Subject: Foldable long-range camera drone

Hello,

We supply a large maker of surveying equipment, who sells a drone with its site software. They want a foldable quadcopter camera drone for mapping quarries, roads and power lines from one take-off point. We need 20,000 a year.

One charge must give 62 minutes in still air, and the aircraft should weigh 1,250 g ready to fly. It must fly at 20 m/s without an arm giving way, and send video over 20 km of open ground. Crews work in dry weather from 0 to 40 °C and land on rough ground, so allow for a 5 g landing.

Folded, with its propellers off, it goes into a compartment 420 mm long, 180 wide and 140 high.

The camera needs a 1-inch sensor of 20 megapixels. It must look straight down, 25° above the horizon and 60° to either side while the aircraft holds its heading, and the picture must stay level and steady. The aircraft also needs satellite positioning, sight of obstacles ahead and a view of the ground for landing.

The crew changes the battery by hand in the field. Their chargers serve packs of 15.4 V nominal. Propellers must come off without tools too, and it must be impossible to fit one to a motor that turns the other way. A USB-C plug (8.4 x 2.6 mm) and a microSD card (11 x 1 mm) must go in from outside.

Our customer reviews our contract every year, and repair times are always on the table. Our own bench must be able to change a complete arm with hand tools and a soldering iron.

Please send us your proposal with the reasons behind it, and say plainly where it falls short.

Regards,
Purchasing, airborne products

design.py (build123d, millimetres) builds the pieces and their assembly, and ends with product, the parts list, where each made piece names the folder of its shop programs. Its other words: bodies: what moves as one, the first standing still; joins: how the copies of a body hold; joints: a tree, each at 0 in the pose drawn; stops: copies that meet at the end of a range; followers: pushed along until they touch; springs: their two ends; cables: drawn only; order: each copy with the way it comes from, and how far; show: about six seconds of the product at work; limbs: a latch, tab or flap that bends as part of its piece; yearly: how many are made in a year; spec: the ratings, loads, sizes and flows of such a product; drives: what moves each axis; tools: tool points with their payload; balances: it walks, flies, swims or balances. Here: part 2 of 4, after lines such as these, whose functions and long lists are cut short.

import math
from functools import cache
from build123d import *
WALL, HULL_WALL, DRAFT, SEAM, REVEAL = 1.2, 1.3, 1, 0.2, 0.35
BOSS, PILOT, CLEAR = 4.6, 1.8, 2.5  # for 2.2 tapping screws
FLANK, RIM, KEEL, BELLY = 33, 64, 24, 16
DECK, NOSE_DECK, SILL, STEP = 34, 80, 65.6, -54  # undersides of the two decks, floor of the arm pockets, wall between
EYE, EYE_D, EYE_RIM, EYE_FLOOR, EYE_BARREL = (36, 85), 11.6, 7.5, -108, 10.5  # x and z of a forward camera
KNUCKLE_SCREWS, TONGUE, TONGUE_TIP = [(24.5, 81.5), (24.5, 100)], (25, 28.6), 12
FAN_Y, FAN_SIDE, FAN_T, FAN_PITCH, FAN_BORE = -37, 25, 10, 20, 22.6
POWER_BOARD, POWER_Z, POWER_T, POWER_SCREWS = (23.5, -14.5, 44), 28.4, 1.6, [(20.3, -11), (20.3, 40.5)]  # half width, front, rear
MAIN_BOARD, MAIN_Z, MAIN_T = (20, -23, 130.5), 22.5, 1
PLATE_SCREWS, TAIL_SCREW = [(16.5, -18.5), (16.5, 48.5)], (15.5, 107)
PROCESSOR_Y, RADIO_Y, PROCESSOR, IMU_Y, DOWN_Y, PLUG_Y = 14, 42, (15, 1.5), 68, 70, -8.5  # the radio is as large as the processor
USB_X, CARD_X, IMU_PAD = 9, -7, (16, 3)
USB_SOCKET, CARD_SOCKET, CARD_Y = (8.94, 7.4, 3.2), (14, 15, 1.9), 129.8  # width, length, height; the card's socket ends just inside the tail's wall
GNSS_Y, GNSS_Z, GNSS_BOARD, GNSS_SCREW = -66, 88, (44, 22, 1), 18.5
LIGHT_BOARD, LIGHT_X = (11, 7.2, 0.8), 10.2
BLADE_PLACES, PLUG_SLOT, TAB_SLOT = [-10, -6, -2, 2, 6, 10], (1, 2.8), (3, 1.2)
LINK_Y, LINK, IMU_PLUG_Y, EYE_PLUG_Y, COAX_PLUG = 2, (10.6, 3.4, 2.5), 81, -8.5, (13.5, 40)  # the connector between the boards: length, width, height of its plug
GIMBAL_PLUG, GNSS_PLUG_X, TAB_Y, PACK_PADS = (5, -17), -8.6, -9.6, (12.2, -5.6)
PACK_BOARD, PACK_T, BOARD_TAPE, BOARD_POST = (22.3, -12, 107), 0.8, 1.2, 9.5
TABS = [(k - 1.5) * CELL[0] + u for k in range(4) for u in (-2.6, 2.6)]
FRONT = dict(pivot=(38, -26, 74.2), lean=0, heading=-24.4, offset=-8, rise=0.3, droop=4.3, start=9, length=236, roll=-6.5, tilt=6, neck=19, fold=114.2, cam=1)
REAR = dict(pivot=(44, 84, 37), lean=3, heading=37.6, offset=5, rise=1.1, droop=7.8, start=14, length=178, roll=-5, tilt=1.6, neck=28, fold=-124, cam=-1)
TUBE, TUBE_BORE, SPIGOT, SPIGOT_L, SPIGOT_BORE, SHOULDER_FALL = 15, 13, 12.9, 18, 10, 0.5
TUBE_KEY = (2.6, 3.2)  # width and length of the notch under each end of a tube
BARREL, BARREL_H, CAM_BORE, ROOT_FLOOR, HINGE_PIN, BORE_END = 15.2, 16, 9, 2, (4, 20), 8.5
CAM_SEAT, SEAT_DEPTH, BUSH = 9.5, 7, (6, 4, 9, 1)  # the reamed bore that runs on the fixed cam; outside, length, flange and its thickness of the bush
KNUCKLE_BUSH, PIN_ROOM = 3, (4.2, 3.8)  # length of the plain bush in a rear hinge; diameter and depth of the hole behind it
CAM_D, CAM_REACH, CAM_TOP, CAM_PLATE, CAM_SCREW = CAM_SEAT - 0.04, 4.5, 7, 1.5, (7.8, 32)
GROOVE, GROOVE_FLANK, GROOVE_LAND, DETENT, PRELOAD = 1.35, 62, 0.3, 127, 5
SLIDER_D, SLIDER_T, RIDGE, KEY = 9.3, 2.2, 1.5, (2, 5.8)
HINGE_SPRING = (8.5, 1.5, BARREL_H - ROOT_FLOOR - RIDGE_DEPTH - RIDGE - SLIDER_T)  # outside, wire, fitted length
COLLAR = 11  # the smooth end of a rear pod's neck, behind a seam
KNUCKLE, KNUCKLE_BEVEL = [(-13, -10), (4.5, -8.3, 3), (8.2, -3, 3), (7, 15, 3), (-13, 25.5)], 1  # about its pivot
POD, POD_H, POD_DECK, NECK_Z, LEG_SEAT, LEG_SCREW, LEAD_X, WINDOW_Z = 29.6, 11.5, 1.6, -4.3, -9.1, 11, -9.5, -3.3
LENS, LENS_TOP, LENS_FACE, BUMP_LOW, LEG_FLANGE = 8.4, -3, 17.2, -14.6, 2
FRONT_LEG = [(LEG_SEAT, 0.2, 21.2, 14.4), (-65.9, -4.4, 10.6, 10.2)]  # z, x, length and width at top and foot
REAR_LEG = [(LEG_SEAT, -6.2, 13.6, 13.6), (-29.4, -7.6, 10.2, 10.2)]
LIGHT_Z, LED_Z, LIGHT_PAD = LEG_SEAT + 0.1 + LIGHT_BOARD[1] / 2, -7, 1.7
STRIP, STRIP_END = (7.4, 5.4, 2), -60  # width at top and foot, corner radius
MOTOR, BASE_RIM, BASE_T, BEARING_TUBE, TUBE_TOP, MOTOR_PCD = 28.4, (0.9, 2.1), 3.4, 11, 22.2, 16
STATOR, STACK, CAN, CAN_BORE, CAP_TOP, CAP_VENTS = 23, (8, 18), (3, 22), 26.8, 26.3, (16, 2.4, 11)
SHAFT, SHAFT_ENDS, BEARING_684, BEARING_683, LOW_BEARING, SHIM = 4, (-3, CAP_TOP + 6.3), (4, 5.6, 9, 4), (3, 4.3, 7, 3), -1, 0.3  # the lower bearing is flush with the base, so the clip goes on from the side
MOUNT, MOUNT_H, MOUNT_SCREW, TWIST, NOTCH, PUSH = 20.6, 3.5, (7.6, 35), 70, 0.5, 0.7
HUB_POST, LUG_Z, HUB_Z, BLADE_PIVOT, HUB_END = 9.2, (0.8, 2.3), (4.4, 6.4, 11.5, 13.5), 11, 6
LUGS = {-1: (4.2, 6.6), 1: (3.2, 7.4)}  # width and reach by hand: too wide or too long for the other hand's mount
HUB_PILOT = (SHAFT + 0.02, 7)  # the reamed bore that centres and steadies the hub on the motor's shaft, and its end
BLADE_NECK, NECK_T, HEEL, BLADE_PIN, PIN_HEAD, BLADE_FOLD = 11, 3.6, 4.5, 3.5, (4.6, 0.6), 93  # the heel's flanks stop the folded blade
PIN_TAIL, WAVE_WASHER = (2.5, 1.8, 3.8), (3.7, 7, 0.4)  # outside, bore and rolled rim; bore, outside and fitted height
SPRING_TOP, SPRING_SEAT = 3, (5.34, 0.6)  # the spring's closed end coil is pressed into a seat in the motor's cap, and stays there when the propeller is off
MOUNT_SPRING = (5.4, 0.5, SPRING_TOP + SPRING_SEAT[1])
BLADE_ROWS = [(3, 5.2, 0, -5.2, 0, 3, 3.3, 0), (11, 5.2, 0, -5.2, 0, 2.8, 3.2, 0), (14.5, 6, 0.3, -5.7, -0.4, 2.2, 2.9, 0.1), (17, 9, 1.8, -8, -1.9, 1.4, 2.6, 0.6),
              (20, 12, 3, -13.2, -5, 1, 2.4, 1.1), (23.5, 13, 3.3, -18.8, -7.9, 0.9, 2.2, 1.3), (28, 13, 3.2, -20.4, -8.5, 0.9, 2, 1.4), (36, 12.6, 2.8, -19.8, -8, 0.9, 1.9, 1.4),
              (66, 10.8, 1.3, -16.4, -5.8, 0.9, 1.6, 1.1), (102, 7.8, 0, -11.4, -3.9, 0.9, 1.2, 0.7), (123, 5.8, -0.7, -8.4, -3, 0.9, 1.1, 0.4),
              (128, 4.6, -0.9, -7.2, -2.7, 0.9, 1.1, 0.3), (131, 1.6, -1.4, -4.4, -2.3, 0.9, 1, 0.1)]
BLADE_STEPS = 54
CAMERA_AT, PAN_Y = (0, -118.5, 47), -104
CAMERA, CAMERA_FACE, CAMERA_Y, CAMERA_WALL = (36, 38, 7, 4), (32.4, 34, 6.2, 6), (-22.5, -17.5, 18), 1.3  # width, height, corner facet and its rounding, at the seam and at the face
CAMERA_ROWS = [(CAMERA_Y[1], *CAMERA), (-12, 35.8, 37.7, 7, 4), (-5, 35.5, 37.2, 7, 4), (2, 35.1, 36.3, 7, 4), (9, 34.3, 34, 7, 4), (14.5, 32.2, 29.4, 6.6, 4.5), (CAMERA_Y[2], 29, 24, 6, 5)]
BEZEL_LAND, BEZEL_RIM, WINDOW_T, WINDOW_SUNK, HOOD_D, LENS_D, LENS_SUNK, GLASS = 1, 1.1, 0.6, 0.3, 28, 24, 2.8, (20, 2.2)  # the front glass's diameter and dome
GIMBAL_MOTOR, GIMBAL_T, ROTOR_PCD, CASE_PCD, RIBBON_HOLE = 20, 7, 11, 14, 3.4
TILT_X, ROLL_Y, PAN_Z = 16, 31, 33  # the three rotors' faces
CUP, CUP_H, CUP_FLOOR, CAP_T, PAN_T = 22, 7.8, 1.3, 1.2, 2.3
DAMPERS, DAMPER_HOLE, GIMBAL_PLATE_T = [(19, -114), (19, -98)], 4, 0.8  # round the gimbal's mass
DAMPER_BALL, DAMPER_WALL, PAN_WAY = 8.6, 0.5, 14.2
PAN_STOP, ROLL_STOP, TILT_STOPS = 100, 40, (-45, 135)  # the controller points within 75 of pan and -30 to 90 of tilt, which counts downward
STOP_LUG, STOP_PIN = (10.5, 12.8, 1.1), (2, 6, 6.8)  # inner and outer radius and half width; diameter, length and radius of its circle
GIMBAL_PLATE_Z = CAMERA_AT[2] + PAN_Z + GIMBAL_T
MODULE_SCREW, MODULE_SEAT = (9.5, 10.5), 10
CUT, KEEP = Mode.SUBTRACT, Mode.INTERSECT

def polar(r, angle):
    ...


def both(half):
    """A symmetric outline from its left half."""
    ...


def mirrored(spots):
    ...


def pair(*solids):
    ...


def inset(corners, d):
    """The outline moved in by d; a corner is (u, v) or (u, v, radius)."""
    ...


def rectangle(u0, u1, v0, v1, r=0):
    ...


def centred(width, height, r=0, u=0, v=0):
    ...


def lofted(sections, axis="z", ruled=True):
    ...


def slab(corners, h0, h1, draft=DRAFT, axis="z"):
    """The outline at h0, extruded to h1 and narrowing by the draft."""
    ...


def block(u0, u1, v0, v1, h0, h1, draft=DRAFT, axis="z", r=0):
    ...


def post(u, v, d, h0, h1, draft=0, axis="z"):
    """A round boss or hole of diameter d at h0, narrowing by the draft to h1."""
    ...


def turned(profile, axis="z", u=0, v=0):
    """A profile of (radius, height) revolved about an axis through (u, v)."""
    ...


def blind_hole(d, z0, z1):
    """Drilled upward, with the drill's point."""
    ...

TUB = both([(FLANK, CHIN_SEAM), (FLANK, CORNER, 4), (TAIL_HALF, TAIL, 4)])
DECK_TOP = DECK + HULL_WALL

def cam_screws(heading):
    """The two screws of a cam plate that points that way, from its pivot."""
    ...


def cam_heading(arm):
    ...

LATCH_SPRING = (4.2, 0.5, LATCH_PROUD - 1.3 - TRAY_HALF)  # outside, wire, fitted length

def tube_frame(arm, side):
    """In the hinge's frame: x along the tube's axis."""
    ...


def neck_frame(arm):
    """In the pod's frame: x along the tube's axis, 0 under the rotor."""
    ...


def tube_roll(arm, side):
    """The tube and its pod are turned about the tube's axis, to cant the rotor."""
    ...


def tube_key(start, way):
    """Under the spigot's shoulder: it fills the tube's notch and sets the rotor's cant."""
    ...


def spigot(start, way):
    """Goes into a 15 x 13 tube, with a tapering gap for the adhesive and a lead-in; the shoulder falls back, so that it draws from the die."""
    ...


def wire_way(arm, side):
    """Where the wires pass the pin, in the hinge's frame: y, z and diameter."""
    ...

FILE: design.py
def wire_core(arm, side):
    y, z, d = wire_way(arm, side)
    return post(y, z, d + 0.4, -8, BORE_END + 3, 1.2, "x")


def root_casting(arm, side):
    half, up, end = BARREL_H / 2, arm["cam"], arm["start"] - SHOULDER_FALL
    with BuildPart() as root:
        add(turned([(0, -half), (BARREL / 2 - 0.7, -half), (BARREL / 2 - 0.2, 0.5 - half), (BARREL / 2, 0), (BARREL / 2 - 0.2, half - 0.5), (BARREL / 2 - 0.7, half), (0, half)]))
        collar = turned([(0, -2), (TUBE / 2 - 2.5, -1), (TUBE / 2 - 0.6, 1), (TUBE / 2, 3.5), (TUBE / 2, end), (0, end)], "x")
        add((tube_frame(arm, side) * collar) & block(-30, 30, -30, 30, 0.1 - half, half - 0.1, 0))
        add(tube_frame(arm, side) * spigot(arm["start"], 1))
        add(tube_frame(arm, side) * tube_roll(arm, side) * tube_key(arm["start"], 1))
        add(wire_core(arm, side), mode=CUT)
        add(post(0, 0, CAM_BORE, up * half, up * (ROOT_FLOOR - half), 0.6), mode=CUT)
        add(block(-KEY[1] - 0.18, KEY[1] + 0.18, -KEY[0] / 2 - 0.15, KEY[0] / 2 + 0.15, up * half, up * (half - 7.5), 0.6), mode=CUT)
    return root.part


def make_root(arm, side):
    r, half, up = SPIGOT_BORE / 2, BARREL_H / 2, arm["cam"]
    seat = [(0, half), (CAM_SEAT / 2, half), (CAM_SEAT / 2, half - SEAT_DEPTH + 0.5), (CAM_SEAT / 2 - 0.1, half - SEAT_DEPTH), (0, half - SEAT_DEPTH - 2.8)]
    with BuildPart() as root:
        add(root_casting(arm, side))
        add(tube_frame(arm, side) * turned([(0, BORE_END - r / math.tan(math.radians(59))), (r, BORE_END), (r, 40), (0, 40)], "x"), mode=CUT)
        add([post(0, 0, HINGE_PIN[0] + 0.03, -half, half), turned([(u, up * h) for u, h in seat])], mode=CUT)  # its two bearings
    return root.part


def make_front_root_left():
    return make_root(FRONT, 1)


def make_front_root_right():
    return make_root(FRONT, -1)


def make_rear_root_left():
    return make_root(REAR, 1)


def make_rear_root_right():
    return make_root(REAR, -1)


KNUCKLE_AT = Location(REAR["pivot"], (REAR["lean"], 0, 0))
JAW = BARREL_H / 2 + CAM_REACH


def knuckle_cores():
    """The wires' window, the slit beside the pillar that stops the folded arm, and pockets in the upper jaw and behind the open stop."""
    return [KNUCKLE_AT * s for s in (block(-1.5, 11, -4.5, 4.5, -15, -8, 2, "x", 1.5), block(-14, -6, -BARREL_H / 2, BARREL_H / 2, -15, -8.5, 2, "x"),
                                     lofted([(-15, rectangle(4.5, 21, 9.8, 14.2)), (2, rectangle(5.2, 13.5, 10.3, 11.5))], "x"),
                                     lofted([(-15, rectangle(14.8, 24.4, -8.6, 8.2)), (-4.5, rectangle(15.4, 18.6, -8.1, 7.7))], "x"))]


def knuckle_casting():
    gap, back = BARREL_H / 2 + 0.15, -9.4
    stop = [(Rot(0, 0, REAR["heading"]) * Pos(s, REAR["offset"] + TUBE / 2)).position for s in (5.5, 26)]
    rest = (Rot(0, 0, REAR["heading"] + REAR["fold"]) * Pos(8.5, REAR["offset"] - TUBE / 2)).position
    with BuildPart() as knuckle:
        add(KNUCKLE_AT * slab(KNUCKLE, -JAW, 18, 0))
        add(KNUCKLE_AT * slab([(-14, -JAW - 1), (10, -JAW - 1), (10, 12), (-14, 15.6)], -20, 30, 0, "y"), mode=KEEP)
        chamfer(knuckle.faces().sort_by(Axis.Z)[-1].edges().sort_by(Axis.X)[1:], KNUCKLE_BEVEL)
        mouth = slab([(back, -7.7), (rest.X, -7.9), (rest.X, -20), (20, -20), (stop[1].X, stop[1].Y), (stop[0].X, stop[0].Y), (back, stop[0].Y - 0.3)], -12, 12, 0)
        add(KNUCKLE_AT * (mouth & slab([(-12, -gap + 0.12), (22, -gap - 0.24), (22, gap + 0.24), (-12, gap - 0.12)], -30, 40, 0, "y")), mode=CUT)
        add(slab(TUB, RIM, KEEL - 6), mode=CUT)
        (_, front), (_, rear) = KNUCKLE_SCREWS
        add(block(front - 3.1, rear + 3.1, TONGUE[0] - 1, TONGUE[1] + 0.08, FLANK + 1, TONGUE_TIP, 0.6, "x") & block(0, 60, 0, 200, TONGUE[0], 60, 0))  # tongue
        add(knuckle_cores(), mode=CUT)
    return knuckle.part


def make_knuckle_left():
    with BuildPart() as knuckle:
        add(knuckle_casting())
        add([post(u, v, CLEAR, TONGUE[0], TONGUE[1]) for u, v in KNUCKLE_SCREWS], mode=CUT)
        add([KNUCKLE_AT * post(0, 0, CAM_SEAT, -JAW - 1, 0), *[KNUCKLE_AT * post(u, v, 2, -JAW - 1, 0.5 - BARREL_H / 2) for u, v in cam_screws(cam_heading(REAR))]], mode=CUT)
        add([KNUCKLE_AT * blind_hole(d, 0, BARREL_H / 2 + depth) for d, depth in ((BUSH[0], KNUCKLE_BUSH), PIN_ROOM)], mode=CUT)  # for the bush and the pin's end
    return knuckle.part


def make_knuckle_right():
    with BuildPart() as knuckle:
        add(make_knuckle_left().mirror(Plane.YZ))
    return knuckle.part


def fixed_cam_blank(stock=0.0, hole=3):
    """The plate points along x and seats on z = 0. The boss is the root's second bearing."""
    run = GROOVE / math.tan(math.radians(GROOVE_FLANK))
    groove = slab(both([(GROOVE_LAND, CAM_TOP - GROOVE), (GROOVE_LAND + 2 * run, CAM_TOP + GROOVE)]), -6, 6, 0, "x")
    with BuildPart() as cam:
        with BuildSketch():
            Circle(CAM_D / 2 + 0.8)
            with Locations(*cam_screws(0)):
                Circle(2.9)
            Polygon((0, -CAM_D / 2 - 0.8), (6.2, -7), (9.5, -4.1), (9.5, 4.1), (6.2, 7), (0, CAM_D / 2 + 0.8), align=None)
        extrude(amount=-CAM_PLATE)
        add(post(0, 0, CAM_D + 2 * stock, 0, CAM_TOP, 0.5 * bool(stock)))
        add(turned([(CAM_D / 2 - 0.2, CAM_TOP), (CAM_D / 2 + 0.4, CAM_TOP - 0.6), (CAM_D / 2 + 0.4, CAM_TOP)]), mode=CUT)  # lead-in
        add([Rot(0, 0, turn * DETENT / 2) * groove for turn in (1, -1)], mode=CUT)
        add([post(0, 0, HINGE_PIN[0] + 0.1, CAM_TOP, CAM_REACH), post(0, 0, hole, CAM_REACH, -CAM_PLATE, 0.5 * bool(stock))], mode=CUT)  # the pin's seat; M3 for the hinge screw
        add([turned([(0, 0), (1.1, 0), (1.1, 1.2 - CAM_PLATE), (2.3, -CAM_PLATE), (0, -CAM_PLATE)], "z", u, v) for u, v in cam_screws(0)], mode=CUT)
    return cam.part


def make_fixed_cam():
    with BuildPart() as cam:
        add(fixed_cam_blank())
    return cam.part


def make_sliding_cam():
    """The ridge lies along x, its tip on z = 0."""
    with BuildPart() as cam:
        add(slab(both([(GROOVE_LAND, 0), (GROOVE_LAND + RIDGE * 0.45, RIDGE)]), -6, 6, 0, "x") & post(0, 0, SLIDER_D, -1, 2))
        with BuildSketch(Plane.XY.offset(RIDGE)):
            Circle(SLIDER_D / 2)
            Rectangle(2 * KEY[1], KEY[0])
        extrude(amount=SLIDER_T)
        add(post(0, 0, HINGE_PIN[0] + 0.15, -1, 5), mode=CUT)
    return cam.part


def make_coil(outside, wire, length):
    with BuildPart() as spring:
        with BuildSketch():
            Circle(outside / 2)
            Circle(outside / 2 - wire, mode=CUT)
        extrude(amount=length)
    return spring.part


def make_hinge_spring():
    return make_coil(*HINGE_SPRING)


def make_latch_spring():
    return make_coil(*LATCH_SPRING)


def make_mount_spring():
    return make_coil(*MOUNT_SPRING)


def make_tube(arm):
    (width, length), start, end = TUBE_KEY, arm["start"], arm["length"] - arm["neck"]
    with BuildPart() as tube:
        with BuildSketch(Plane.YZ.offset(start)):
            Circle(TUBE / 2)
            Circle(TUBE_BORE / 2, mode=CUT)
        extrude(amount=end - start)
        with BuildSketch(), Locations((start, 0), (end, 0)):  # notches for the keys
            Rectangle(2 * length, width)
        extrude(amount=-TUBE, mode=CUT)
    return tube.part


MOTOR_SCREWS = [polar(MOTOR_PCD / 2, 45 + 90 * k) for k in range(4)]
POD_BORE = POD - 2.8


def pod_cores(arm):
    """The spigot's bore, narrowed so that it draws along x, and the wires' window."""
    mouth = (neck_frame(arm) * Pos(-arm["neck"] - SPIGOT_L - 1, 0, 0)).position
    rise, floor = mouth.Z - (neck_frame(arm) * Pos(-POD / 2, 0, 0)).position.Z, -POD / 2 - 1.2
    rings = [Wire.make_circle(r, Plane((x, 0, z), z_dir=(1, 0, 0))) for x, z, r in ((mouth.X, mouth.Z, SPIGOT_BORE / 2 + 0.1), (floor, mouth.Z - rise / 2, SPIGOT_BORE / 2 - 0.15 - rise / 2))]
    return [Solid.make_loft(rings, True), block(-2.4, 2.4, WINDOW_Z - 1.6, WINDOW_Z + 1.6, floor - 0.5, -POD_BORE / 2 + 1.5, 0.6, "x", 1.4)]


def pod_room(wall):
    return post(0, 0, POD - 2 * wall, BUMP_LOW - 1, -POD_DECK * wall / 1.4, 0.6)


def lens_notch():
    return block(POD_BORE / 2 - 1.5, LENS_FACE + 1, -LENS / 2 - 0.25, LENS / 2 + 0.25, BUMP_LOW - 1, LENS_TOP)


def make_pod(arm):
    r, (width, _, thick) = POD / 2, LIGHT_BOARD
    with BuildPart() as pod:
        add(turned([(0, -POD_H), (r - 0.7, -POD_H), (r - 0.15, 0.9 - POD_H), (r, NECK_Z), (r - 0.08, -0.3), (r - 0.4, 0), (0, 0)]))
        neck = turned([(0, SHOULDER_FALL - arm["neck"]), (TUBE / 2, SHOULDER_FALL - arm["neck"]), (TUBE / 2, -r - 1), (TUBE / 2 + 0.3, -r + 3), (0, -r + 3)], "x")
        add([neck_frame(arm) * neck, neck_frame(arm) * spigot(-arm["neck"], -1), neck_frame(arm) * tube_key(-arm["neck"], -1)])
        add(post(0, 0, POD + 0.2, 0, 8, -3), mode=CUT)  # clears the turning can
        if arm is REAR:
            x = COLLAR - arm["neck"]
            add(neck_frame(arm) * turned([(TUBE / 2 - REVEAL, x), (TUBE / 2 + REVEAL, x - 2 * REVEAL), (TUBE / 2 + REVEAL, x + 2 * REVEAL)], "x"), mode=CUT)
        else:  # housing of the light
            add(lofted([(BUMP_LOW, rectangle(12.6, LENS_FACE - 0.7, -5.4, 5.4, 1)), (NECK_Z, rectangle(12, LENS_FACE - 0.2, -5.8, 5.8, 1.2)), (-1, rectangle(12, LENS_FACE - 0.4, -5.6, 5.6, 1.2))]))
        add(pod_room(1.4), mode=CUT)
        add(pod_cores(arm), mode=CUT)
        # Bosses and seats for the leg, and ribs that hold the light board
        add([block(1.5 - r, -11, v - 0.6, v + 0.6, LEG_SEAT, -1, -0.6) for v in (4.2, -4.2)])
        add([slab(centred(BOSS, BOSS + 0.6, 2.1, 0, v * (LEG_SCREW + 0.3)), LEG_SEAT, -1, -0.6) for v in (1, -1)])
        add([post(0, v * LEG_SCREW, PILOT, LEG_SEAT, -POD_DECK - 0.5) for v in (1, -1)], mode=CUT)
        add([block(LIGHT_X - 1.3, r - 2.2, *sorted((v * (LENS / 2 + 0.4), v * (width / 2 + 1.4))), LEG_SEAT, -1, -0.6) for v in (1, -1)])
        add(block(LIGHT_X - 0.2, LIGHT_X + thick + 0.2, -width / 2 - 0.2, width / 2 + 0.2, LEG_SEAT - 1, -POD_DECK, 0.6), mode=CUT)
        add(lens_notch(), mode=CUT)
        with BuildSketch(Plane.XY.offset(-POD_DECK - 0.5)):  # motor's pilot, screws and leads
            Circle(BEARING_TUBE / 2 + 0.05)
            with Locations(*MOTOR_SCREWS):
                Circle(1.35)
            with Locations((LEAD_X - 0.5, 0)):
                Circle(2.7)
        extrude(amount=POD_DECK + 0.5, mode=CUT)
    return pod.part


def make_front_pod():
    return make_pod(FRONT)


def make_rear_pod():
    return make_pod(REAR)


def leg_skin(rows, wall=0.0):
    def section(share, less=0):
        z, x, length, width = (a + (b - a) * share for a, b in zip(*rows))
        return z, inset(centred(length, width, width * (0.36 if rows is FRONT_LEG else 0.48), x), wall + less)
    depth = rows[0][0] - rows[1][0]
    if wall:
        return lofted([section(-0.5 / depth), section(1 - 1.3 * wall / depth)])
    return lofted([section(0), section(1 - 1.2 / depth), section(1 - 0.4 / depth, 0.35), section(1, 1.2)])


def leg_face(z, side=1):
    """x of the front leg's outer or inner face."""
    (z0, x0, l0, _), (z1, x1, l1, _) = FRONT_LEG
    return x0 + side * l0 / 2 + (x1 - x0 + side * (l1 - l0) / 2) * (z - z0) / (z1 - z0)


def strip_bar(inner, outer, more, top):
    """A bar along the front leg's outer face, between two depths; its lower corners are round."""
    low, half, foot = STRIP_END - more, STRIP[0] / 2 + more, STRIP[1] / 2 + more
    plank = lofted([(z, rectangle(leg_face(z) + inner, leg_face(z) + outer, -STRIP[0], STRIP[0])) for z in (top, low - 1)])
    return plank & slab(both([(half, top), (foot, low, STRIP[2] + more)]), -30, 30, 0, "x")


def make_leg(rows):
    with BuildPart() as leg:
        with BuildSketch(Plane.XY.offset(LEG_SEAT)):  # closes the pod
            Circle(POD_BORE / 2 - 0.2)
            with Locations((0, LEG_SCREW), (0, -LEG_SCREW)):
                Circle(CLEAR / 2, mode=CUT)
        extrude(amount=-LEG_FLANGE)
        add(leg_skin(rows))
        add(leg_skin(rows, WALL), mode=CUT)
        if rows is FRONT_LEG:
            add(strip_bar(-2.5, 0.15, 0.05, LEG_SEAT + 0.1), mode=CUT)
    return leg.part


def make_front_leg():
    return make_leg(FRONT_LEG)


def make_rear_leg():
    return make_leg(REAR_LEG)


def make_leg_strip():
    with BuildPart() as strip:
        add(strip_bar(-1.5, 0.1, 0, LEG_SEAT))
    return strip.part


def make_front_lens():
    mid, height = (LENS_TOP + BUMP_LOW) / 2, LENS_TOP - BUMP_LOW - 0.1
    with BuildPart() as lens:
        add(lofted([(POD_BORE / 2 + 0.4, centred(LENS, height, 0.8, 0, mid)), (LENS_FACE - 0.3, centred(LENS - 0.1, height - 0.1, 0.8, 0, mid)), (LENS_FACE + 0.2, centred(LENS - 1, height - 1, 0.5, 0, mid))], "x"))
    return lens.part


def make_rear_lens():
    with BuildPart() as lens:
        with BuildSketch(Plane.XY.offset(LENS_TOP)):
            Circle(POD / 2)
            with Locations((POD_BORE / 2 + 1.9, 0)):
                Rectangle(4, LENS, mode=KEEP)
        extrude(amount=-POD_H - LENS_TOP + 0.3)
        add(Pos(POD_BORE / 2 + 1.5, 0, LED_Z) * Solid.make_sphere(2.6) & block(0, POD_BORE / 2, -9, 9, -20, 0, 0))  # gathers the light
    return lens.part


# Motors
MOUNT_SCREWS = [polar(MOUNT_SCREW[0], MOUNT_SCREW[1] + turn) for turn in (0, 180)]
LEAD_HOLES, LEAD_HOLE = [polar(-LEAD_X, 90 * k) for k in range(4)], 4
SEAT_684 = BEARING_684[2] / 2 - 0.005  # M7
BASE_PROFILE = [(BEARING_684[2] / 2 + 0.2, -1), (BEARING_TUBE / 2 - 0.2, -1), (BEARING_TUBE / 2, -0.8), (BEARING_TUBE / 2, 0), (12.5, 0), (12.5, BASE_RIM[0]), (MOTOR / 2, BASE_RIM[0]),
                (MOTOR / 2, BASE_RIM[1]), (12, BASE_RIM[1]), (12, BASE_T), (BEARING_TUBE / 2 + 0.6, BASE_T), (BEARING_TUBE / 2 + 0.6, STACK[0]), (BEARING_TUBE / 2, STACK[0]),
                (BEARING_TUBE / 2, TUBE_TOP - 0.3), (BEARING_TUBE / 2 - 0.3, TUBE_TOP), (BEARING_684[2] / 2 + 0.2, TUBE_TOP), (SEAT_684, TUBE_TOP - 0.2),
                (SEAT_684, TUBE_TOP - BEARING_684[3]), (4, TUBE_TOP - BEARING_684[3]), (4, LOW_BEARING + BEARING_684[3]), (SEAT_684, LOW_BEARING + BEARING_684[3]),
                (SEAT_684, -0.8)]
CAP_UNDER, CAP_SKIRT = TUBE_TOP + SHIM, CAN[1] - 1.5
CAP_PROFILE = [(SHAFT / 2, CAP_UNDER + 0.2), (SHAFT / 2 + 0.2, CAP_UNDER), (12.4, CAP_UNDER), (12.4, CAP_SKIRT), (CAN_BORE / 2 - 0.22, CAP_SKIRT), (CAN_BORE / 2 - 0.02, CAP_SKIRT + 0.2), (CAN_BORE / 2 - 0.02, CAN[1]),
               (MOTOR / 2, CAN[1]), (MOTOR / 2, CAP_TOP - 1.5), (MOTOR / 2 - 0.9, CAP_TOP - 0.5), (12.6, CAP_TOP), (SPRING_SEAT[0] / 2 + 0.1, CAP_TOP), (SPRING_SEAT[0] / 2, CAP_TOP - 0.1),
               (SPRING_SEAT[0] / 2, CAP_TOP - SPRING_SEAT[1]), (SHAFT / 2, CAP_TOP - SPRING_SEAT[1])]
CLIP_Z, SHAFT_TIGHT = LOW_BEARING - SHIM - 0.6, 0.03


def make_motor_base():
    with BuildPart() as base:
        with BuildSketch(Plane.XZ):
            Polygon(*BASE_PROFILE, align=None)
        revolve(axis=Axis.Z)
        add([post(u, v, 2.5, 0, BASE_T) for u, v in MOTOR_SCREWS], mode=CUT)  # M2.5 on a 16 circle
        add([post(u, v, LEAD_HOLE, 0, BASE_T) for u, v in LEAD_HOLES], mode=CUT)  # leads and cooling air
    return base.part


def make_motor_cap():
    count, d, radius = CAP_VENTS
    with BuildPart() as cap:
        with BuildSketch(Plane.XZ):
            Polygon(*CAP_PROFILE, align=None)
        revolve(axis=Axis.Z)
        with BuildSketch(Plane.XY.offset(CAP_UNDER)):
            with PolarLocations(radius, count):
                Circle(d / 2)
            with Locations(*MOUNT_SCREWS):
                Circle(0.8)
        extrude(amount=CAP_TOP - CAP_UNDER, mode=CUT)
    return cap.part


def make_motor_shaft():
    (low, high), r = SHAFT_ENDS, SHAFT / 2
    with BuildPart() as shaft:
        with BuildSketch(Plane.XZ):
            Polygon((0, low), (r - 0.3, low), (r, low + 0.3), (r, CLIP_Z), (1.6, CLIP_Z), (1.6, CLIP_Z + 0.7), (r, CLIP_Z + 0.7), (r, CAP_UNDER), (r + SHAFT_TIGHT / 2, CAP_UNDER),
                    (r + SHAFT_TIGHT / 2, CAP_TOP), (r, CAP_TOP), (r, high - 0.4), (r - 0.4, high), (0, high), align=None)  # groove for DIN 6799 3.2; tight in the cap
        revolve(axis=Axis.Z)
    return shaft.part

def make_stator():
    with BuildPart() as stator:
        with BuildSketch(Plane.XY.offset(STACK[0])):
            Circle(STATOR / 2)
            Circle(STATOR / 2 - 0.8, mode=CUT)
            with PolarLocations(STATOR / 2, 12, 15):
                Rectangle(3, 1.4, mode=CUT)
            Circle(BEARING_TUBE / 2 + 1.4)
            Circle(BEARING_TUBE / 2 + 0.02, mode=CUT)
        extrude(amount=STACK[1] - STACK[0])
        with BuildSketch(Plane.YZ.offset(BEARING_TUBE / 2 + 1.2)) as coil:
            with Locations((0, sum(STACK) / 2)):
                RectangleRounded(3.4, STACK[1] - STACK[0] + 5, 1.5)
        wound = Solid.extrude(coil.sketch.face(), (STATOR / 2 - BEARING_TUBE / 2 - 1.8, 0, 0))
        add([Rot(0, 0, 30 * k) * wound for k in range(12)])
    return stator.part


def make_magnet_can():
    with BuildPart() as can:
        add(turned([(CAN_BORE / 2, CAN[0]), (MOTOR / 2, CAN[0]), (MOTOR / 2, CAN[1] - 1.2), (MOTOR / 2 - 0.25, CAN[1] - 1), (MOTOR / 2 - 0.25, CAN[1]), (CAN_BORE / 2, CAN[1])]))
        with BuildSketch(Plane.XY.offset(STACK[0] - 0.5)):  # 14 arc magnets
            Circle(CAN_BORE / 2 + 0.1)
            Circle(STATOR / 2 + 0.3, mode=CUT)
            with PolarLocations(STATOR / 2 + 1, 14):
                Rectangle(4, 1.1, mode=CUT)
        extrude(amount=STACK[1] - STACK[0] + 1)
    return can.part


# Propellers
def sector(r, a0, a1, z0, z1):
    face = Face(Wire.make_polygon([(0, 0, z0), (r, 0, z0), (r, 0, z1), (0, 0, z1)]))
    return Rot(0, 0, min(a0, a1)) * Solid.revolve(face, abs(a1 - a0), Axis.Z)


def mount_entries(hand):
    width, reach = LUGS[hand]
    return Rot(0, 0, 90 + hand * TWIST) * block(-reach - 0.2, reach + 0.2, -width / 2 - 0.2, width / 2 + 0.2, -1, MOUNT_H + 1, 0)


def make_mount(hand):
    """Twist lock on the motor; hand 1 turns counter-clockwise. The hub's lugs pass under the roof and spring up into notches along y."""
    reach, (_, roof), half = LUGS[hand][1] + 0.2, LUG_Z, LUGS[hand][0] / 2 + 0.12
    with BuildPart() as mount:
        add(turned([(0, 0), (MOUNT / 2, 0), (MOUNT / 2 - 0.1, MOUNT_H - 1), (MOUNT / 2 - 0.7, MOUNT_H), (0, MOUNT_H)]))
        add([Rot(0, 0, turn) * sector(reach, 90, 90 + hand * TWIST, -1, roof - NOTCH) for turn in (0, 180)], mode=CUT)
        add(block(-half, half, -reach, reach, -1, roof, 0), mode=CUT)
        add([post(0, 0, HUB_POST + 0.3, -1, MOUNT_H + 1), mount_entries(hand)], mode=CUT)
        for turn in (0, 180):
            u, v = polar(MOUNT_SCREW[0], hand * MOUNT_SCREW[1] + turn)
            add([post(u, v, 1.8, 0, MOUNT_H), post(u, v, 3.4, MOUNT_H - 1.4, MOUNT_H)], mode=CUT)
    return mount.part


def make_mount_ccw():
    return make_mount(1)


def make_mount_cw():
    return make_mount(-1)


def hub_moulding(hand):
    (z0, z1, z2, _), (width, reach), (pilot, end) = HUB_Z, LUGS[hand], HUB_PILOT
    with BuildPart() as hub:
        with BuildSketch(Plane.XY.offset(z0)):
            Rectangle(2 * BLADE_PIVOT, HUB_POST - 1.4)
            with GridLocations(2 * BLADE_PIVOT, 0, 2, 1):
                Circle(HUB_END - 0.4)
        extrude(amount=z1 - z0)
        add(turned([(0, LUG_Z[0]), (HUB_POST / 2, LUG_Z[0]), (HUB_POST / 2, z0 + 1), (HUB_POST / 2 - 0.08, z2), (0, z2)]))
        add(block(-5.36, 5.36, -3, 3, z1, z2, 0.6))  # stops the folded blades
        add(block(-width / 2, width / 2, -reach - 1, reach + 1, *LUG_Z, 0) & post(0, 0, 2 * reach, 0, 3))
        add([post(0, 0, MOUNT_SPRING[0] + 0.5, 0, SPRING_TOP, 0.6), post(0, 0, pilot - 0.3, SPRING_TOP, end, 0.6), post(0, 0, 1.6, 0, z2)], mode=CUT)
        for u in (BLADE_PIVOT, -BLADE_PIVOT):
            add([post(u, 0, PIN_TAIL[0] + 0.1, z0, z1), post(u, 0, PIN_TAIL[2] + 0.6, z0, z0 + PIN_HEAD[1])], mode=CUT)
    return hub.part


def make_hub(hand=-1):
    with BuildPart() as hub:
        add(hub_moulding(hand))
        add(blind_hole(HUB_PILOT[0], 0, HUB_PILOT[1]), mode=CUT)
    return hub.part


def make_hub_ccw():
    return make_hub(1)


def make_hub_plate():
    _, _, z2, z3 = HUB_Z
    with BuildPart() as plate:
        with BuildSketch(Plane.XY.offset(z2)) as plan:
            Rectangle(2 * BLADE_PIVOT, 2 * HUB_END - 1.2)
            with GridLocations(BLADE_PIVOT, 0, 3, 1):
                Circle(HUB_END)
            fillet(plan.vertices().filter_by_position(Axis.X, -BLADE_PIVOT + 1, BLADE_PIVOT - 1).filter_by(lambda v: abs(v.Y) > 1), 9)
        extrude(amount=z3 - z2)
        chamfer(plate.edges().group_by(Axis.Z)[-1], 0.5)
        for u in (BLADE_PIVOT, -BLADE_PIVOT):
            add([post(u, 0, BLADE_PIN + 0.1, z2, z3), post(u, 0, PIN_HEAD[0] + 0.2, z3 - PIN_HEAD[1], z3)], mode=CUT)
        add(turned([(0, z2), (1.1, z2), (1.1, z3 - 1.2), (2.3, z3), (0, z3)]), mode=CUT)
    return plate.part


def pin_profile(tail):
    """A semi-tubular rivet: its shoulder stands on the hub and sets the blade's gap."""
    (z0, z1, _, z3), (head, high), r, (outside, bore, _) = HUB_Z, PIN_HEAD, BLADE_PIN / 2, PIN_TAIL
    return [(0, z1 - 0.4), (bore / 2, z1 - 0.7), *tail, (outside / 2, z1), (r, z1),
            (r, z3 - high), (head / 2, z3 - high), (head / 2, z3 - 0.1), (head / 2 - 0.2, z3 + 0.1), (1.1, z3 + 0.1), (0.8, z3 - 0.5), (0, z3 - 0.5)]


def make_blade_pin():
    seat, (outside, bore, rim) = HUB_Z[0] + PIN_HEAD[1], PIN_TAIL
    with BuildPart() as pin:
        with BuildSketch(Plane.XZ):
            Polygon(*pin_profile([(bore / 2, seat), (outside / 2, seat - 0.35), (rim / 2, seat - 0.3), (rim / 2, seat), (outside / 2, seat)]), align=None)
        revolve(axis=Axis.Z)
    return pin.part


def blade_section(row, hand):
    x, y0, z0, y1, z1, edge, thick, camber = row
    lead, trail = Vector(x, hand * y0, z0), Vector(x, hand * y1, z1)
    crest, up = lead * 0.58 + trail * 0.42 + Vector(0, 0, camber), Vector(0, 0, 0.5)
    upper, lower = ([lead + way * edge, crest + way * thick, trail + way * edge] for way in (up, -up))
    return Wire([Edge.make_spline(upper, parameters=[0, 0.42, 1]), Edge.make_line(upper[2], lower[2]), Edge.make_spline(lower[::-1], parameters=[0, 0.58, 1]), Edge.make_line(lower[0], upper[0])])


def blade_rows():
    """The rows at close, even steps along the edge, on curves that never overshoot them."""
    rows = BLADE_ROWS
    steps = [math.hypot(b[0] - a[0], b[3] - a[3]) for a, b in zip(rows, rows[1:])]
    rates = [[(v - u) / h for u, v in zip(a, b)] for a, b, h in zip(rows, rows[1:], steps)]
    slopes = [rates[0], *([2 * p * q / (p + q) if p * q > 0 else 0 for p, q in zip(a, b)] for a, b in zip(rates, rates[1:])), rates[-1]]
    even = []
    for i in range(BLADE_STEPS + 1):
        s, k = i * sum(steps) / BLADE_STEPS, 0
        while k < len(steps) - 1 and s > steps[k]:
            s, k = s - steps[k], k + 1
        t, h = s / steps[k], steps[k]
        even.append([(1 + 2 * t) * (1 - t) ** 2 * a + t * (1 - t) ** 2 * h * p + t * t * (3 - 2 * t) * b + t * t * (t - 1) * h * q for a, b, p, q in zip(rows[k], rows[k + 1], slopes[k], slopes[k + 1])])
    return even


def make_blade(hand):
    """Along x from its pivot; hand 1 turns counter-clockwise."""
    height = HUB_Z[2] - HUB_Z[1]
    with BuildPart() as blade:
        with BuildSketch():
            Circle(BLADE_NECK / 2)
            Rectangle(HEEL, BLADE_NECK, align=(Align.MIN, Align.CENTER))
        extrude(amount=NECK_T / 2, both=True)
        add(post(0, 0, BLADE_NECK - 1.6, -height / 2, height / 2 - WAVE_WASHER[2]))
        aerofoil = Solid.make_loft([blade_section(row, hand) for row in blade_rows()])
        add(aerofoil if aerofoil.volume > 0 else Solid(aerofoil.wrapped.Reversed()))
        add(post(0, 0, BLADE_PIN + 0.15, -height, height), mode=CUT)
    return blade.part


def make_blade_ccw():
    return make_blade(1)


def make_blade_cw():
    return make_blade(-1)


# Gimbal, about the middle of the camera
ROTOR_SCREWS = [polar(ROTOR_PCD / 2, 90 + 120 * k) for k in range(3)]
CASE_SCREWS = [polar(CASE_PCD / 2, 90 + 120 * k) for k in range(3)]
PAN_AXIS = PAN_Y - CAMERA_AT[1]
CUP_X, CUP_Y = TILT_X + GIMBAL_T, ROLL_Y + GIMBAL_T
IDLER_HOLE = 15


def idler_flat(play=0.0):
    """What lies beyond the flat that clocks the idler in the camera's side."""
    return block(-10, 10, -10, 1 - IDLER_HOLE / 2 + play, -TILT_X, 2.5 - TILT_X, 0, "x")


def stop_line(angle, *radii):
    """Points along the leading face of a stop lug that has turned so far: across, and along its way at rest."""
    c, s = polar(1, angle)
    return [(r * s + STOP_LUG[2] * c, r * c - STOP_LUG[2] * s) for r in radii]


def camera_seats():
    """Recesses for the tilt motor and the idler, and the hole that a driver reaches the motor's screws through."""
    return [*[post(0, 0, GIMBAL_MOTOR + 0.1, side * TILT_X, side * 30, -2, "x") for side in (1, -1)], post(0, 0, IDLER_HOLE, -TILT_X + 2, -TILT_X - 0.1, 0, "x") - idler_flat()]


def faceted(width, height, facet, r):
    """A square with its corners cut off and rounded."""
    u, v = width / 2, height / 2
    return both([(u - facet, -v, r), (u, facet - v, r), (u, v - facet, r), (u - facet, v, r)])


def camera_skin(wall=0.0, past=0):
    """The head, which rounds off toward its back, or the room in it."""
    (_, front, rear), rows = CAMERA_Y, CAMERA_ROWS
    return lofted([(y - past * (y == front) - wall * (max(y, 0) / rear) ** 2, inset(faceted(*sizes), wall)) for y, *sizes in rows], "y", ruled=False)


def camera_room(wall):
    flat = TILT_X - wall + 0.2  # behind the seats of the tilt motor and the idler
    return camera_skin(wall, 0.1) & block(-flat, flat, -30, 30, -19, 20, 0.6, "y")


def camera_casting():
    with BuildPart() as shell:
        add(camera_skin())
        add(camera_room(CAMERA_WALL), mode=CUT)
        for side in (1, -1):  # seats of the camera module
            u, v = side * MODULE_SCREW[0], side * MODULE_SCREW[1]
            add(block(*sorted((u - side * 2.2, u + side * 9)), *sorted((v - side * 2.2, v + side * 9)), MODULE_SEAT, 20, -2, "y") & camera_skin(CAMERA_WALL / 2))
        add(camera_seats(), mode=CUT)
    return shell.part


def motor_holes(spots, start, end, axis, at=0):
    """For a gimbal motor's three M1.6 screws and its ribbon."""
    return [post(u, at + v, d, start, end, axis=axis) for u, v, d in (*[(*spot, 1.8) for spot in spots], (0, 0, RIBBON_HOLE))]


def make_camera_shell():
    with BuildPart() as shell:
        add(camera_casting())
        tapped = [(0, 0), (0.8, 0), (0.8, 2.6), (0.625, 2.6), (0.625, 3.3), (0, 3.7)]
        add([turned([(r, MODULE_SEAT + h) for r, h in tapped], "y", side * MODULE_SCREW[0], side * MODULE_SCREW[1]) for side in (1, -1)], mode=CUT)
        add(motor_holes(ROTOR_SCREWS, TILT_X - 2, TILT_X, "x"), mode=CUT)
    return shell.part


WINDOW = inset(faceted(*CAMERA_FACE), BEZEL_RIM)
WINDOW_SEAT, LENS_FRONT = CAMERA_Y[0] + WINDOW_SUNK + WINDOW_T, CAMERA_Y[0] + LENS_SUNK
GLASS_SEAT = LENS_FRONT + 3.6


def make_camera_bezel():
    """Eight broad facets run from the seam to a thin rim round the window; behind that, a cone shades the lens."""
    (face, seat, _), (width, height, facet, r) = CAMERA_Y, CAMERA
    spigot = inset(faceted(2 * (TILT_X + 0.15), height, facet - (width / 2 - TILT_X - 0.15), r), CAMERA_WALL + 0.1)
    with BuildPart() as bezel:
        add(lofted([(seat, faceted(*CAMERA)), (seat - BEZEL_LAND, inset(faceted(*CAMERA), 0.05)), (face, faceted(*CAMERA_FACE))], "y"))
        add(slab(spigot, seat, seat + 1.5, 2, "y"))
        add(lofted([(y, inset(spigot, wall)) for y, wall in ((seat + 1.5, 1.1), (face + 4.3, 1.2), (face + 3.8, 1.7))], "y"), mode=CUT)
        add([slab(WINDOW, face, WINDOW_SEAT, 3, "y"), slab(inset(WINDOW, 0.8), WINDOW_SEAT, WINDOW_SEAT + 0.5, 10, "y")], mode=CUT)
        add(turned([(0, face), (HOOD_D / 2, face), (HOOD_D / 2 - 0.1, WINDOW_SEAT + 0.5), (LENS_D / 2 + 0.1, LENS_FRONT + 0.3), (LENS_D / 2 + 0.05, seat), (0, seat)], "y"), mode=CUT)
    return bezel.part


def make_camera_window():
    with BuildPart() as window:
        add(slab(inset(WINDOW, 0.1), WINDOW_SEAT, WINDOW_SEAT - WINDOW_T, 0, "y"))
    return window.part


def make_camera_module():
    front, glass, r = LENS_FRONT, GLASS[0] / 2 + 0.05, LENS_D / 2
    with BuildPart() as module:
        add(turned([(0, GLASS_SEAT), (glass, GLASS_SEAT), (glass, front + 1.6), (r - 1.1, front + 0.8), (r - 1.1, front), (r - 0.05, front), (r - 0.05, front + 7),
                    (r - 1.1, front + 7), (r - 1.1, 3), (r - 2, 3), (r - 2, MODULE_SEAT - 1.4), (0, MODULE_SEAT - 1.4)], "y"))
        add(block(-12, 12, -13, 13, MODULE_SEAT - 1.4, MODULE_SEAT, 0, "y", 2.5))  # sensor board
        add([post(side * MODULE_SCREW[0], side * MODULE_SCREW[1], 1.8, 0, MODULE_SEAT, axis="y") for side in (1, -1)], mode=CUT)
    return module.part


def make_glass(d, dome):
    """A front lens, flat on y = 0 and domed toward -y."""
    with BuildPart() as glass:
        with BuildSketch():
            with BuildLine():
                Polyline((0, -dome - 0.8), (0, 0), (d / 2, 0), (d / 2, -0.8))
                RadiusArc((d / 2, -0.8), (0, -dome - 0.8), (d * d / 4 + dome * dome) / (2 * dome))
            make_face()
        revolve(axis=Axis.Y)
    return glass.part


def make_idler():
    """Fills the camera's right side as the motor does its left, and holds a 683 bearing."""
    r, seat = GIMBAL_MOTOR / 2, BEARING_683[2] / 2 - 0.035
    with BuildPart() as idler:
        add(turned([(2.6, -TILT_X + 1.2), (IDLER_HOLE / 2 - 0.1, -TILT_X + 1.2), (IDLER_HOLE / 2 - 0.05, -TILT_X), (r, -TILT_X), (r - 0.1, 0.3 - CUP_X), (r - 1.4, 0.3 - CUP_X),
                    (r - 1.5, -TILT_X - 1.4), (seat + 1.6, -TILT_X - 1.4), (seat + 1.5, 0.3 - CUP_X), (seat, 0.3 - CUP_X), (seat, 3.3 - CUP_X), (2.7, 3.3 - CUP_X)], "x"))
        add(idler_flat(0.05), mode=CUT)
        rib = block(-r + 1, r - 1, STOP_PIN[0] / 2 - 0.02, STOP_PIN[0] / 2 + 1.3, -TILT_X - 1.3, 0.3 - CUP_X, 0.5, "x") - post(0, 0, 2 * seat + 1.5, 0, -CUP_X, axis="x")
        add(Rot(-TILT_STOPS[0], 0, 0) * rib)  # its two ends meet the stop pin
    return idler.part


def cup_bore(start, way, axis):
    return post(0, 0, CUP - 2.4, start + way * CUP_H, start + way * CUP_FLOOR, 2, axis)


YOKE_ARM = [(CUP_X + 4, 6), (CUP_X + 7, 6), (CUP_X + 7, 20, 6), (CUP_X - 3, ROLL_Y + 1, 6)]
PIN_SEATS = [(0, BEARING_683[0], 0.03), (STOP_PIN[2], STOP_PIN[0], 0.01)]  # y, diameter and interference of the idler's pin and the stop pin
YOKE_INSIDE = [(CUP_X - 4.2, ROLL_Y - CUP_FLOOR, 4), (CUP_X + 4, 19, 4)]


def yoke_casting():
    plan = [*YOKE_ARM, *[(-c[0], *c[1:]) for c in reversed(YOKE_ARM)], *[(-c[0], *c[1:]) for c in reversed(YOKE_INSIDE)], *YOKE_INSIDE]
    with BuildPart() as yoke:
        add([post(0, 0, CUP, side * CUP_X, side * (CUP_X + CUP_H), axis="x") for side in (1, -1)])
        add(post(0, 0, CUP, ROLL_Y - CUP_FLOOR, ROLL_Y + 1, axis="y"))
        add([block(-CUP_X, CUP_X, -20, ROLL_Y - CUP_FLOOR, 0, way * 12, -0.55) for way in (1, -1)], mode=CUT)  # draft
        add([slab(plan, 0, way * 6, 2) for way in (1, -1)])
        add([cup_bore(side * CUP_X, side, "x") for side in (1, -1)], mode=CUT)
        add(post(0, 0, 6.4, -CUP_X - 1, -CUP_X - 4.5, 2, "x"))  # holds the idler's pin
        add(post(STOP_PIN[2], 0, 4.4, -CUP_X - 1, -CUP_X - 3.5, 2, "x"))  # holds the tilt's stop pin
        (u0, v0), (u1, v1) = stop_line(ROLL_STOP, CUP / 2 - 0.6, STOP_LUG[1] + 0.8)
        horn = slab([(u0, 0), (u1 + 2.2, 0), (u1 + 1.4, v1), (u1, v1), (u0, v0)], ROLL_Y - 3, ROLL_Y + 3, 0, "y") & block(0, 20, ROLL_Y - CUP_FLOOR + 0.1, ROLL_Y + 0.9, 0, 11, 1)
        add(pair(horn))  # the roll's stops
        add([post(0, 0, GIMBAL_MOTOR + 0.1, ROLL_Y, ROLL_Y + 2, axis="y"), ribbon_slot()], mode=CUT)
    return yoke.part


def make_roll_yoke():
    with BuildPart() as yoke:
        add(yoke_casting())
        add([post(u, 0, d - tight, -CUP_X, -CUP_X - 5, axis="x") for u, d, tight in PIN_SEATS], mode=CUT)
        add([*motor_holes(CASE_SCREWS, CUP_X, CUP_X + CUP_FLOOR, "x"), *motor_holes(ROTOR_SCREWS, ROLL_Y - CUP_FLOOR, ROLL_Y, "y")], mode=CUT)
    return yoke.part


def ribbon_slot():
    return block(CUP_X + CUP_FLOOR + 0.2, CUP_X + 3.9, 7, 12, -12, 0, 1.5)


PAN_SCREWS = [(u, -v) for u, v in ROTOR_SCREWS]


def pan_arm_casting():
    top = PAN_Z - 2.8
    side_view = [(PAN_AXIS + 7, PAN_Z - 0.6), (PAN_AXIS + 9, PAN_Z - 0.6), (PAN_AXIS + 10.6, top), (CUP_Y + 4.5, top, 7), (CUP_Y + 4.5, 9), (CUP_Y + 0.8, 9),
                 (CUP_Y + 0.8, top - 2.8, 4), (PAN_AXIS + 9, top - 2.8), (PAN_AXIS + 7, top - 0.8)]
    with BuildPart() as arm:
        add(post(0, PAN_AXIS, CUP, PAN_Z - PAN_T, PAN_Z + 1))
        add([block(-20, 40, 0, PAN_Z - PAN_T, 0, way * 12, -0.55, "x") for way in (1, -1)], mode=CUT)  # draft
        add([slab(side_view, 0, way * 6, 2, "x") for way in (1, -1)])
        add(post(0, 0, CUP, CUP_Y, CUP_Y + CUP_H, axis="y"))
        inner, outer, half = STOP_LUG  # a post that runs in the plate's slot, and a finger between the yoke's horns
        add(block(-half, half, PAN_AXIS + inner, PAN_AXIS + outer, PAN_Z + GIMBAL_T + GIMBAL_PLATE_T, top - 0.5, -DRAFT))
        add(block(-half, half, inner + 1, outer + 1, ROLL_Y - 1, CUP_Y + 2, -DRAFT, "y"))
        add([cup_bore(CUP_Y, 1, "y"), post(0, PAN_AXIS, GIMBAL_MOTOR + 0.1, PAN_Z, PAN_Z + 2)], mode=CUT)
    return arm.part


def make_pan_arm():
    """Reaches from under the pan motor back and down to the roll motor."""
    with BuildPart() as arm:
        add(pan_arm_casting())
        add([*motor_holes(PAN_SCREWS, PAN_Z - PAN_T, PAN_Z, "z", PAN_AXIS), *motor_holes(CASE_SCREWS, CUP_Y, CUP_Y + CUP_FLOOR, "y")], mode=CUT)
        add(post(CUP_Y + 3.6, 0, LEAD_HOLE, 8, 12, axis="x"), mode=CUT)  # the ribbon's way into the cup
    return arm.part


def make_gimbal_cap():
    r = CUP / 2
    with BuildPart() as cap:
        with BuildSketch(Plane.XZ):
            Polygon((0, 0), (r - 2.3, 0), (r - 2.28, -1.2), (r - 1.32, -1.2), (r - 1.23, 0), (r, 0), (r, 0.4), (r - 0.9, CAP_T), (0, CAP_T), align=None)
        revolve(axis=Axis.Z)
    return cap.part


def make_gimbal_case():  # base, bearing tube and wound stator; its face lies on z = 7
    with BuildPart() as case:
        add(turned([(2.1, GIMBAL_T), (GIMBAL_MOTOR / 2, GIMBAL_T), (GIMBAL_MOTOR / 2, GIMBAL_T - 1.8), (3.5, GIMBAL_T - 1.8), (3.5, 1.9), (2.1, 1.9)]))
        with BuildSketch(Plane.XY.offset(2)):
            with PolarLocations(5.6, 9):
                RectangleRounded(4.8, 2.3, 0.5)
        extrude(amount=3)
        add([post(u, v, 1.6, GIMBAL_T - 1.8, GIMBAL_T) for u, v in CASE_SCREWS], mode=CUT)
    return case.part


def make_gimbal_rotor():  # bell, magnet ring and hollow shaft; its face lies on z = 0
    with BuildPart() as rotor:
        add(turned([(1.5, 0), (GIMBAL_MOTOR / 2, 0), (GIMBAL_MOTOR / 2, GIMBAL_T - 2), (8.3, GIMBAL_T - 2), (8.3, 1.8), (2.05, 1.8), (2.05, GIMBAL_T - 0.3), (1.5, GIMBAL_T - 0.3)]))
        add([post(u, v, 1.6, 0, 1.8) for u, v in ROTOR_SCREWS], mode=CUT)
    return rotor.part


SLOT_END = [(u, PAN_Y + v) for u, v in stop_line(PAN_STOP, STOP_LUG[1] + 1, GIMBAL_MOTOR / 2 + 0.3)]  # of the slot that the pan arm's post runs in
GIMBAL_PLATE = both([(DAMPERS[0][0] + 4.4, DAMPERS[0][1] - 4.2, 4), (DAMPERS[1][0] + 4.4, DAMPERS[1][1] + 4.4, 4), (SLOT_END[0][0], DAMPERS[1][1] + 4.4, 2), *SLOT_END,
                     (SLOT_END[1][0], PAN_Y + SLOT_END[1][0], SLOT_END[1][0] - 0.1)])


def make_gimbal_plate():
    with BuildPart() as plate:
        add(slab(GIMBAL_PLATE, 0, GIMBAL_PLATE_T, 0))
        with BuildSketch():
            with Locations(*mirrored(DAMPERS)):
                Circle(DAMPER_HOLE / 2)
            with Locations(*[(u, PAN_Y - v) for u, v in CASE_SCREWS]):
                Circle(0.9)
            with Locations((0, PAN_Y)):
                Circle(RIBBON_HOLE / 2)
        extrude(amount=GIMBAL_PLATE_T, mode=CUT)
    return plate.part


def make_damper():
    """A thin hollow ball of 30 Shore A, 0.47 N/mm: on four the gimbal bounces at 23 Hz. Its heads are pulled through the deck and the plate."""
    neck, low, high, ball = DAMPER_HOLE / 2, HULL_WALL, GIMBAL_PLATE_Z - NOSE_DECK, DAMPER_BALL / 2
    top, bore, middle = high + GIMBAL_PLATE_T, neck - 0.7, (low + high) / 2
    with BuildPart() as damper:
        with BuildSketch(Plane.XZ):
            with BuildLine():
                Polyline((neck + 0.5, low), (neck, low), (neck, 0), (neck + 0.9, 0), (neck + 0.3, -1.2), (bore, -1.2), (bore, low + 0.6), (neck + 0.2, low + 0.6))
                ThreePointArc((neck + 0.2, low + 0.6), (ball - DAMPER_WALL, middle), (neck + 0.2, high - 0.6))
                Polyline((neck + 0.2, high - 0.6), (bore, high - 0.6), (bore, top + 1.2), (neck + 0.3, top + 1.2), (neck + 0.9, top), (neck, top), (neck, high), (neck + 0.5, high))
                ThreePointArc((neck + 0.5, high), (ball, middle), (neck + 0.5, low))
            make_face()
        revolve(axis=Axis.Z)
    return damper.part


# Boards, bare
def make_board(corners, thickness, holes=(), d=CLEAR, slots=(), slot=None):
    with BuildPart() as board:
        add(slab(corners, 0, thickness, 0))
        if holes:
            add([post(u, v, d, 0, thickness) for u, v in holes], mode=CUT)
        if slots:
            add([slab(centred(*slot, min(slot) / 2 - 0.01, u, v), 0, thickness, 0) for u, v in slots], mode=CUT)
    return board.part


def strip_outline(half, front, rear):
    return rectangle(-half, half, front, rear, 2)


LINK_PINS = [*["VBAT"] * 4, *["GND"] * 4, "SPEED1", "SPEED2", "SPEED3", "SPEED4", "SDA", "SCL", "RUN", "LIGHT"]  # between the two large boards


def make_power_board():
    return make_board(strip_outline(*POWER_BOARD), POWER_T, mirrored(POWER_SCREWS), CLEAR, [(x, PLUG_Y) for x in BLADE_PLACES], PLUG_SLOT)


def make_main_board():
    return make_board(strip_outline(*MAIN_BOARD), MAIN_T, mirrored([*PLATE_SCREWS, TAIL_SCREW]))


def make_satellite_board():
    return make_board(centred(*GNSS_BOARD[:2], 2), GNSS_BOARD[2], mirrored([(GNSS_SCREW, 0)]))


def make_pack_board():
    return make_board(strip_outline(*PACK_BOARD), PACK_T, mirrored([PACK_PADS]), 2.1, [(x, TAB_Y) for x in TABS], TAB_SLOT)


def make_light_board():
    return make_board(centred(*LIGHT_BOARD[:2]), LIGHT_BOARD[2])


def make_inertial_pad():
    with BuildPart() as pad:
        with BuildSketch():
            RectangleRounded(IMU_PAD[0], IMU_PAD[0], 2)
        extrude(amount=IMU_PAD[1])
    return pad.part


# Bought parts
def make_box(width, length, height, r=0):
    with BuildPart() as box:
        add(slab(centred(width, length, r), 0, height, 0))
    return box.part


def make_ring(bore, outside, height):
    return make_coil(outside, (outside - bore) / 2, height)


def make_bearing(sizes):
    bore, between, outside, width = sizes
    with BuildPart() as outer:
        add(make_ring(between + 0.1, outside, width))
        chamfer(outer.edges().filter_by(GeomType.CIRCLE).group_by(SortBy.RADIUS)[-1], 0.2)
    return make_ring(bore, between, width), outer.part


def make_screw(d, length, head, high, form):
    """form: "tapping" or "pan" with a cross recess, "cap" or "sunk" with a hexagon socket."""
    r, h = d / 2, head / 2
    tip = [(0.2, -length), (r, 0.8 * d - length)] if form == "tapping" else [(0.76 * r, 0 - length), (r, 0.12 * d - length)]
    crown = {"cap": [(r, 0), (h, 0), (h, 0.9 * high), (h - 0.1 * high, high)], "sunk": [(r, -high), (h, 0)]}.get(form, [(r, 0), (h, 0), (h, 0.5 * high), (0.62 * h, high)])
    top = crown[-1][1]
    with BuildPart() as screw:
        with BuildSketch(Plane.XZ):
            Polygon((0, -length), *tip, *crown, (0, top), align=None)
        revolve(axis=Axis.Z)
        with BuildSketch(Plane.XY.offset(top)):
            if form in ("cap", "sunk"):
                RegularPolygon(0.36 * d, 6, major_radius=False)
            else:
                Rectangle(d, 0.25 * d)
                Rectangle(0.25 * d, d)
        extrude(amount=-0.6 * high, mode=CUT)
    return screw.part


def make_dowel(d, length):
    with BuildPart() as dowel:
        Cylinder(d / 2, length, align=(Align.CENTER, Align.CENTER, Align.MIN))
        chamfer(dowel.edges().filter_by(GeomType.CIRCLE), d / 10)
    return dowel.part


def make_e_clip():
    with BuildPart() as clip:
        with BuildSketch():
            Circle(3.5)
            Circle(1.6, mode=CUT)
            Polygon((0, -1.35), (4, -1.35), (4, 1.35), (0, 1.35), align=None, mode=CUT)
        extrude(amount=0.6)
    return clip.part


def make_bush():
    bore, (outside, length, flange, thick) = HINGE_PIN[0] / 2 + 0.01, BUSH
    with BuildPart() as bush:
        add(turned([(bore, 0), (flange / 2, 0), (flange / 2, -thick), (outside / 2 + 0.01, -thick), (outside / 2 + 0.01, -length), (bore, -length)]))
    return bush.part


def make_shoulder_screw():
    """ISO 7379, 4 x 20 with M3 x 7."""
    r, length = HINGE_PIN[0] / 2 - 0.005, HINGE_PIN[1]
    with BuildPart() as screw:
        add(turned([(0, 3), (3.2, 3), (3.5, 2.7), (3.5, 0), (r, 0), (r, 0.2 - length), (r - 0.2, -length), (1.5, -length), (1.5, -length - 6.6), (1.1, -length - 7), (0, -length - 7)]))
        with BuildSketch(Plane.XY.offset(3)):
            RegularPolygon(1, 6, major_radius=False)
        extrude(amount=-1.8, mode=CUT)
    return screw.part


def make_fan_frame():
    with BuildPart() as frame:
        with BuildSketch():
            RectangleRounded(FAN_SIDE, FAN_SIDE, 2.1)
            Circle(FAN_BORE / 2, mode=CUT)
            with GridLocations(FAN_PITCH, FAN_PITCH, 2, 2):
                Circle(1.4, mode=CUT)
        extrude(amount=FAN_T)
        with BuildSketch():
            Circle(7)
            with PolarLocations(9, 3, -90):
                Rectangle(5.4, 3.4)
        extrude(amount=1.8)
    return frame.part


def make_fan_rotor():
    with BuildPart() as rotor:
        add(post(0, 0, 14, 2, FAN_T - 0.5))
        add([Rot(0, 0, 360 / 7 * k) * slab([(-2.6, 2.8), (-1.9, 2.8), (2.6, 9), (1.9, 9)], 6, 10.5, 0, "x") for k in range(7)])
    return rotor.part


def make_eye_module():
    """Looks along -y from its back at y = 0."""
    with BuildPart() as module:
        add(block(-4, 4, -3.8, 3.8, 0, -3, 0, "y"))
        add(turned([(0, -3), (3.5, -3), (3.5, 0.4 - EYE_BARREL), (3.1, -EYE_BARREL), (2.3, -EYE_BARREL), (2.3, 1 - EYE_BARREL), (0, 1 - EYE_BARREL)], "y"))
    return module.part


def make_down_sensor():
    with BuildPart() as unit:
        with BuildSketch():
            SlotOverall(26, 10)
        extrude(amount=-MAIN_Z + BELLY + 0.2)
        add([post(u, 0, d, BELLY - MAIN_Z, BELLY - MAIN_Z + 1) for u, d in ((-8, 7), (0, 4), (8, 7))], mode=CUT)
    return unit.part


def make_usb_socket():
    """Hangs from z = 0, its mouth on y = 0; takes a plug of 8.4 x 2.6."""
    width, length, height = USB_SOCKET
    with BuildPart() as socket:
        add(slab(centred(width, height, 1.5, 0, -height / 2), -length, 0, 0, "y"))
        add(slab(centred(8.5, 2.7, 1.3, 0, -height / 2), -6.7, 1, 0, "y"), mode=CUT)
        add(slab(centred(6.7, 0.7, 0, 0, -height / 2), -7, -0.7, 0, "y"))  # tongue with the contacts
    return socket.part


def make_card_socket():
    """Hangs from z = 0, its mouth on y = 0; takes a card of 11 x 1."""
    width, length, height = CARD_SOCKET
    with BuildPart() as socket:
        add(slab(centred(width, height, 0, 0, -height / 2), -length, 0, 0, "y"))
        add(slab(centred(11.2, 1.2, 0, 0, -height / 2), 1 - length, 1, 0, "y"), mode=CUT)
    return socket.part


LINK_POSTS = [((k - 3.5) * 1.27, v) for k in range(8) for v in (0.635, -0.635)]


def make_link_plug():
    """Hangs from z = 0."""
    length, width, height = LINK
    with BuildPart() as plug:
        add(slab(centred(length, width), 0, -height, 0))
        add([slab(centred(0.4, 0.4, 0, u, v), -height, -height - 1.9, 0) for u, v in LINK_POSTS])
    return plug.part


def make_link_socket():
    length, width, height = LINK
    with BuildPart() as socket:
        add(slab(centred(length, width), 0, POWER_Z - MAIN_Z - MAIN_T - height, 0))
        add([slab(centred(0.45, 0.45, 0, u, v), 0.3, height, 0) for u, v in LINK_POSTS], mode=CUT)
    return socket.part


SOCKET_Z = DECK_TOP + WALL


def make_battery_plug():
    with BuildPart() as plug:
        add(block(-15, 15, -3.2, 3.2, 0, DECK_TOP - POWER_Z - POWER_T - 0.3, 0))
        add([slab([(-1.5, 4), (1.5, 4), (1.5, 12), (0.7, 13), (-0.7, 13), (-1.5, 12)], u - 0.4, u + 0.4, 0, "x") for u in BLADE_PLACES])
    return plug.part


def make_battery_socket():
    with BuildPart() as socket:
        add(block(-15, 15, -3.6, 3.6, 0, 11, 0))
        add([block(u - 0.4, u + 0.4, -2.1, 2.1, 0, 8, 0) for u in BLADE_PLACES], mode=CUT)  # between sprung contacts that follow the blade 0.3 each way
    return socket.part


# Where things stand
def toward(at, way):
    """A place whose z points that way."""
    return Plane(at, z_dir=way).location
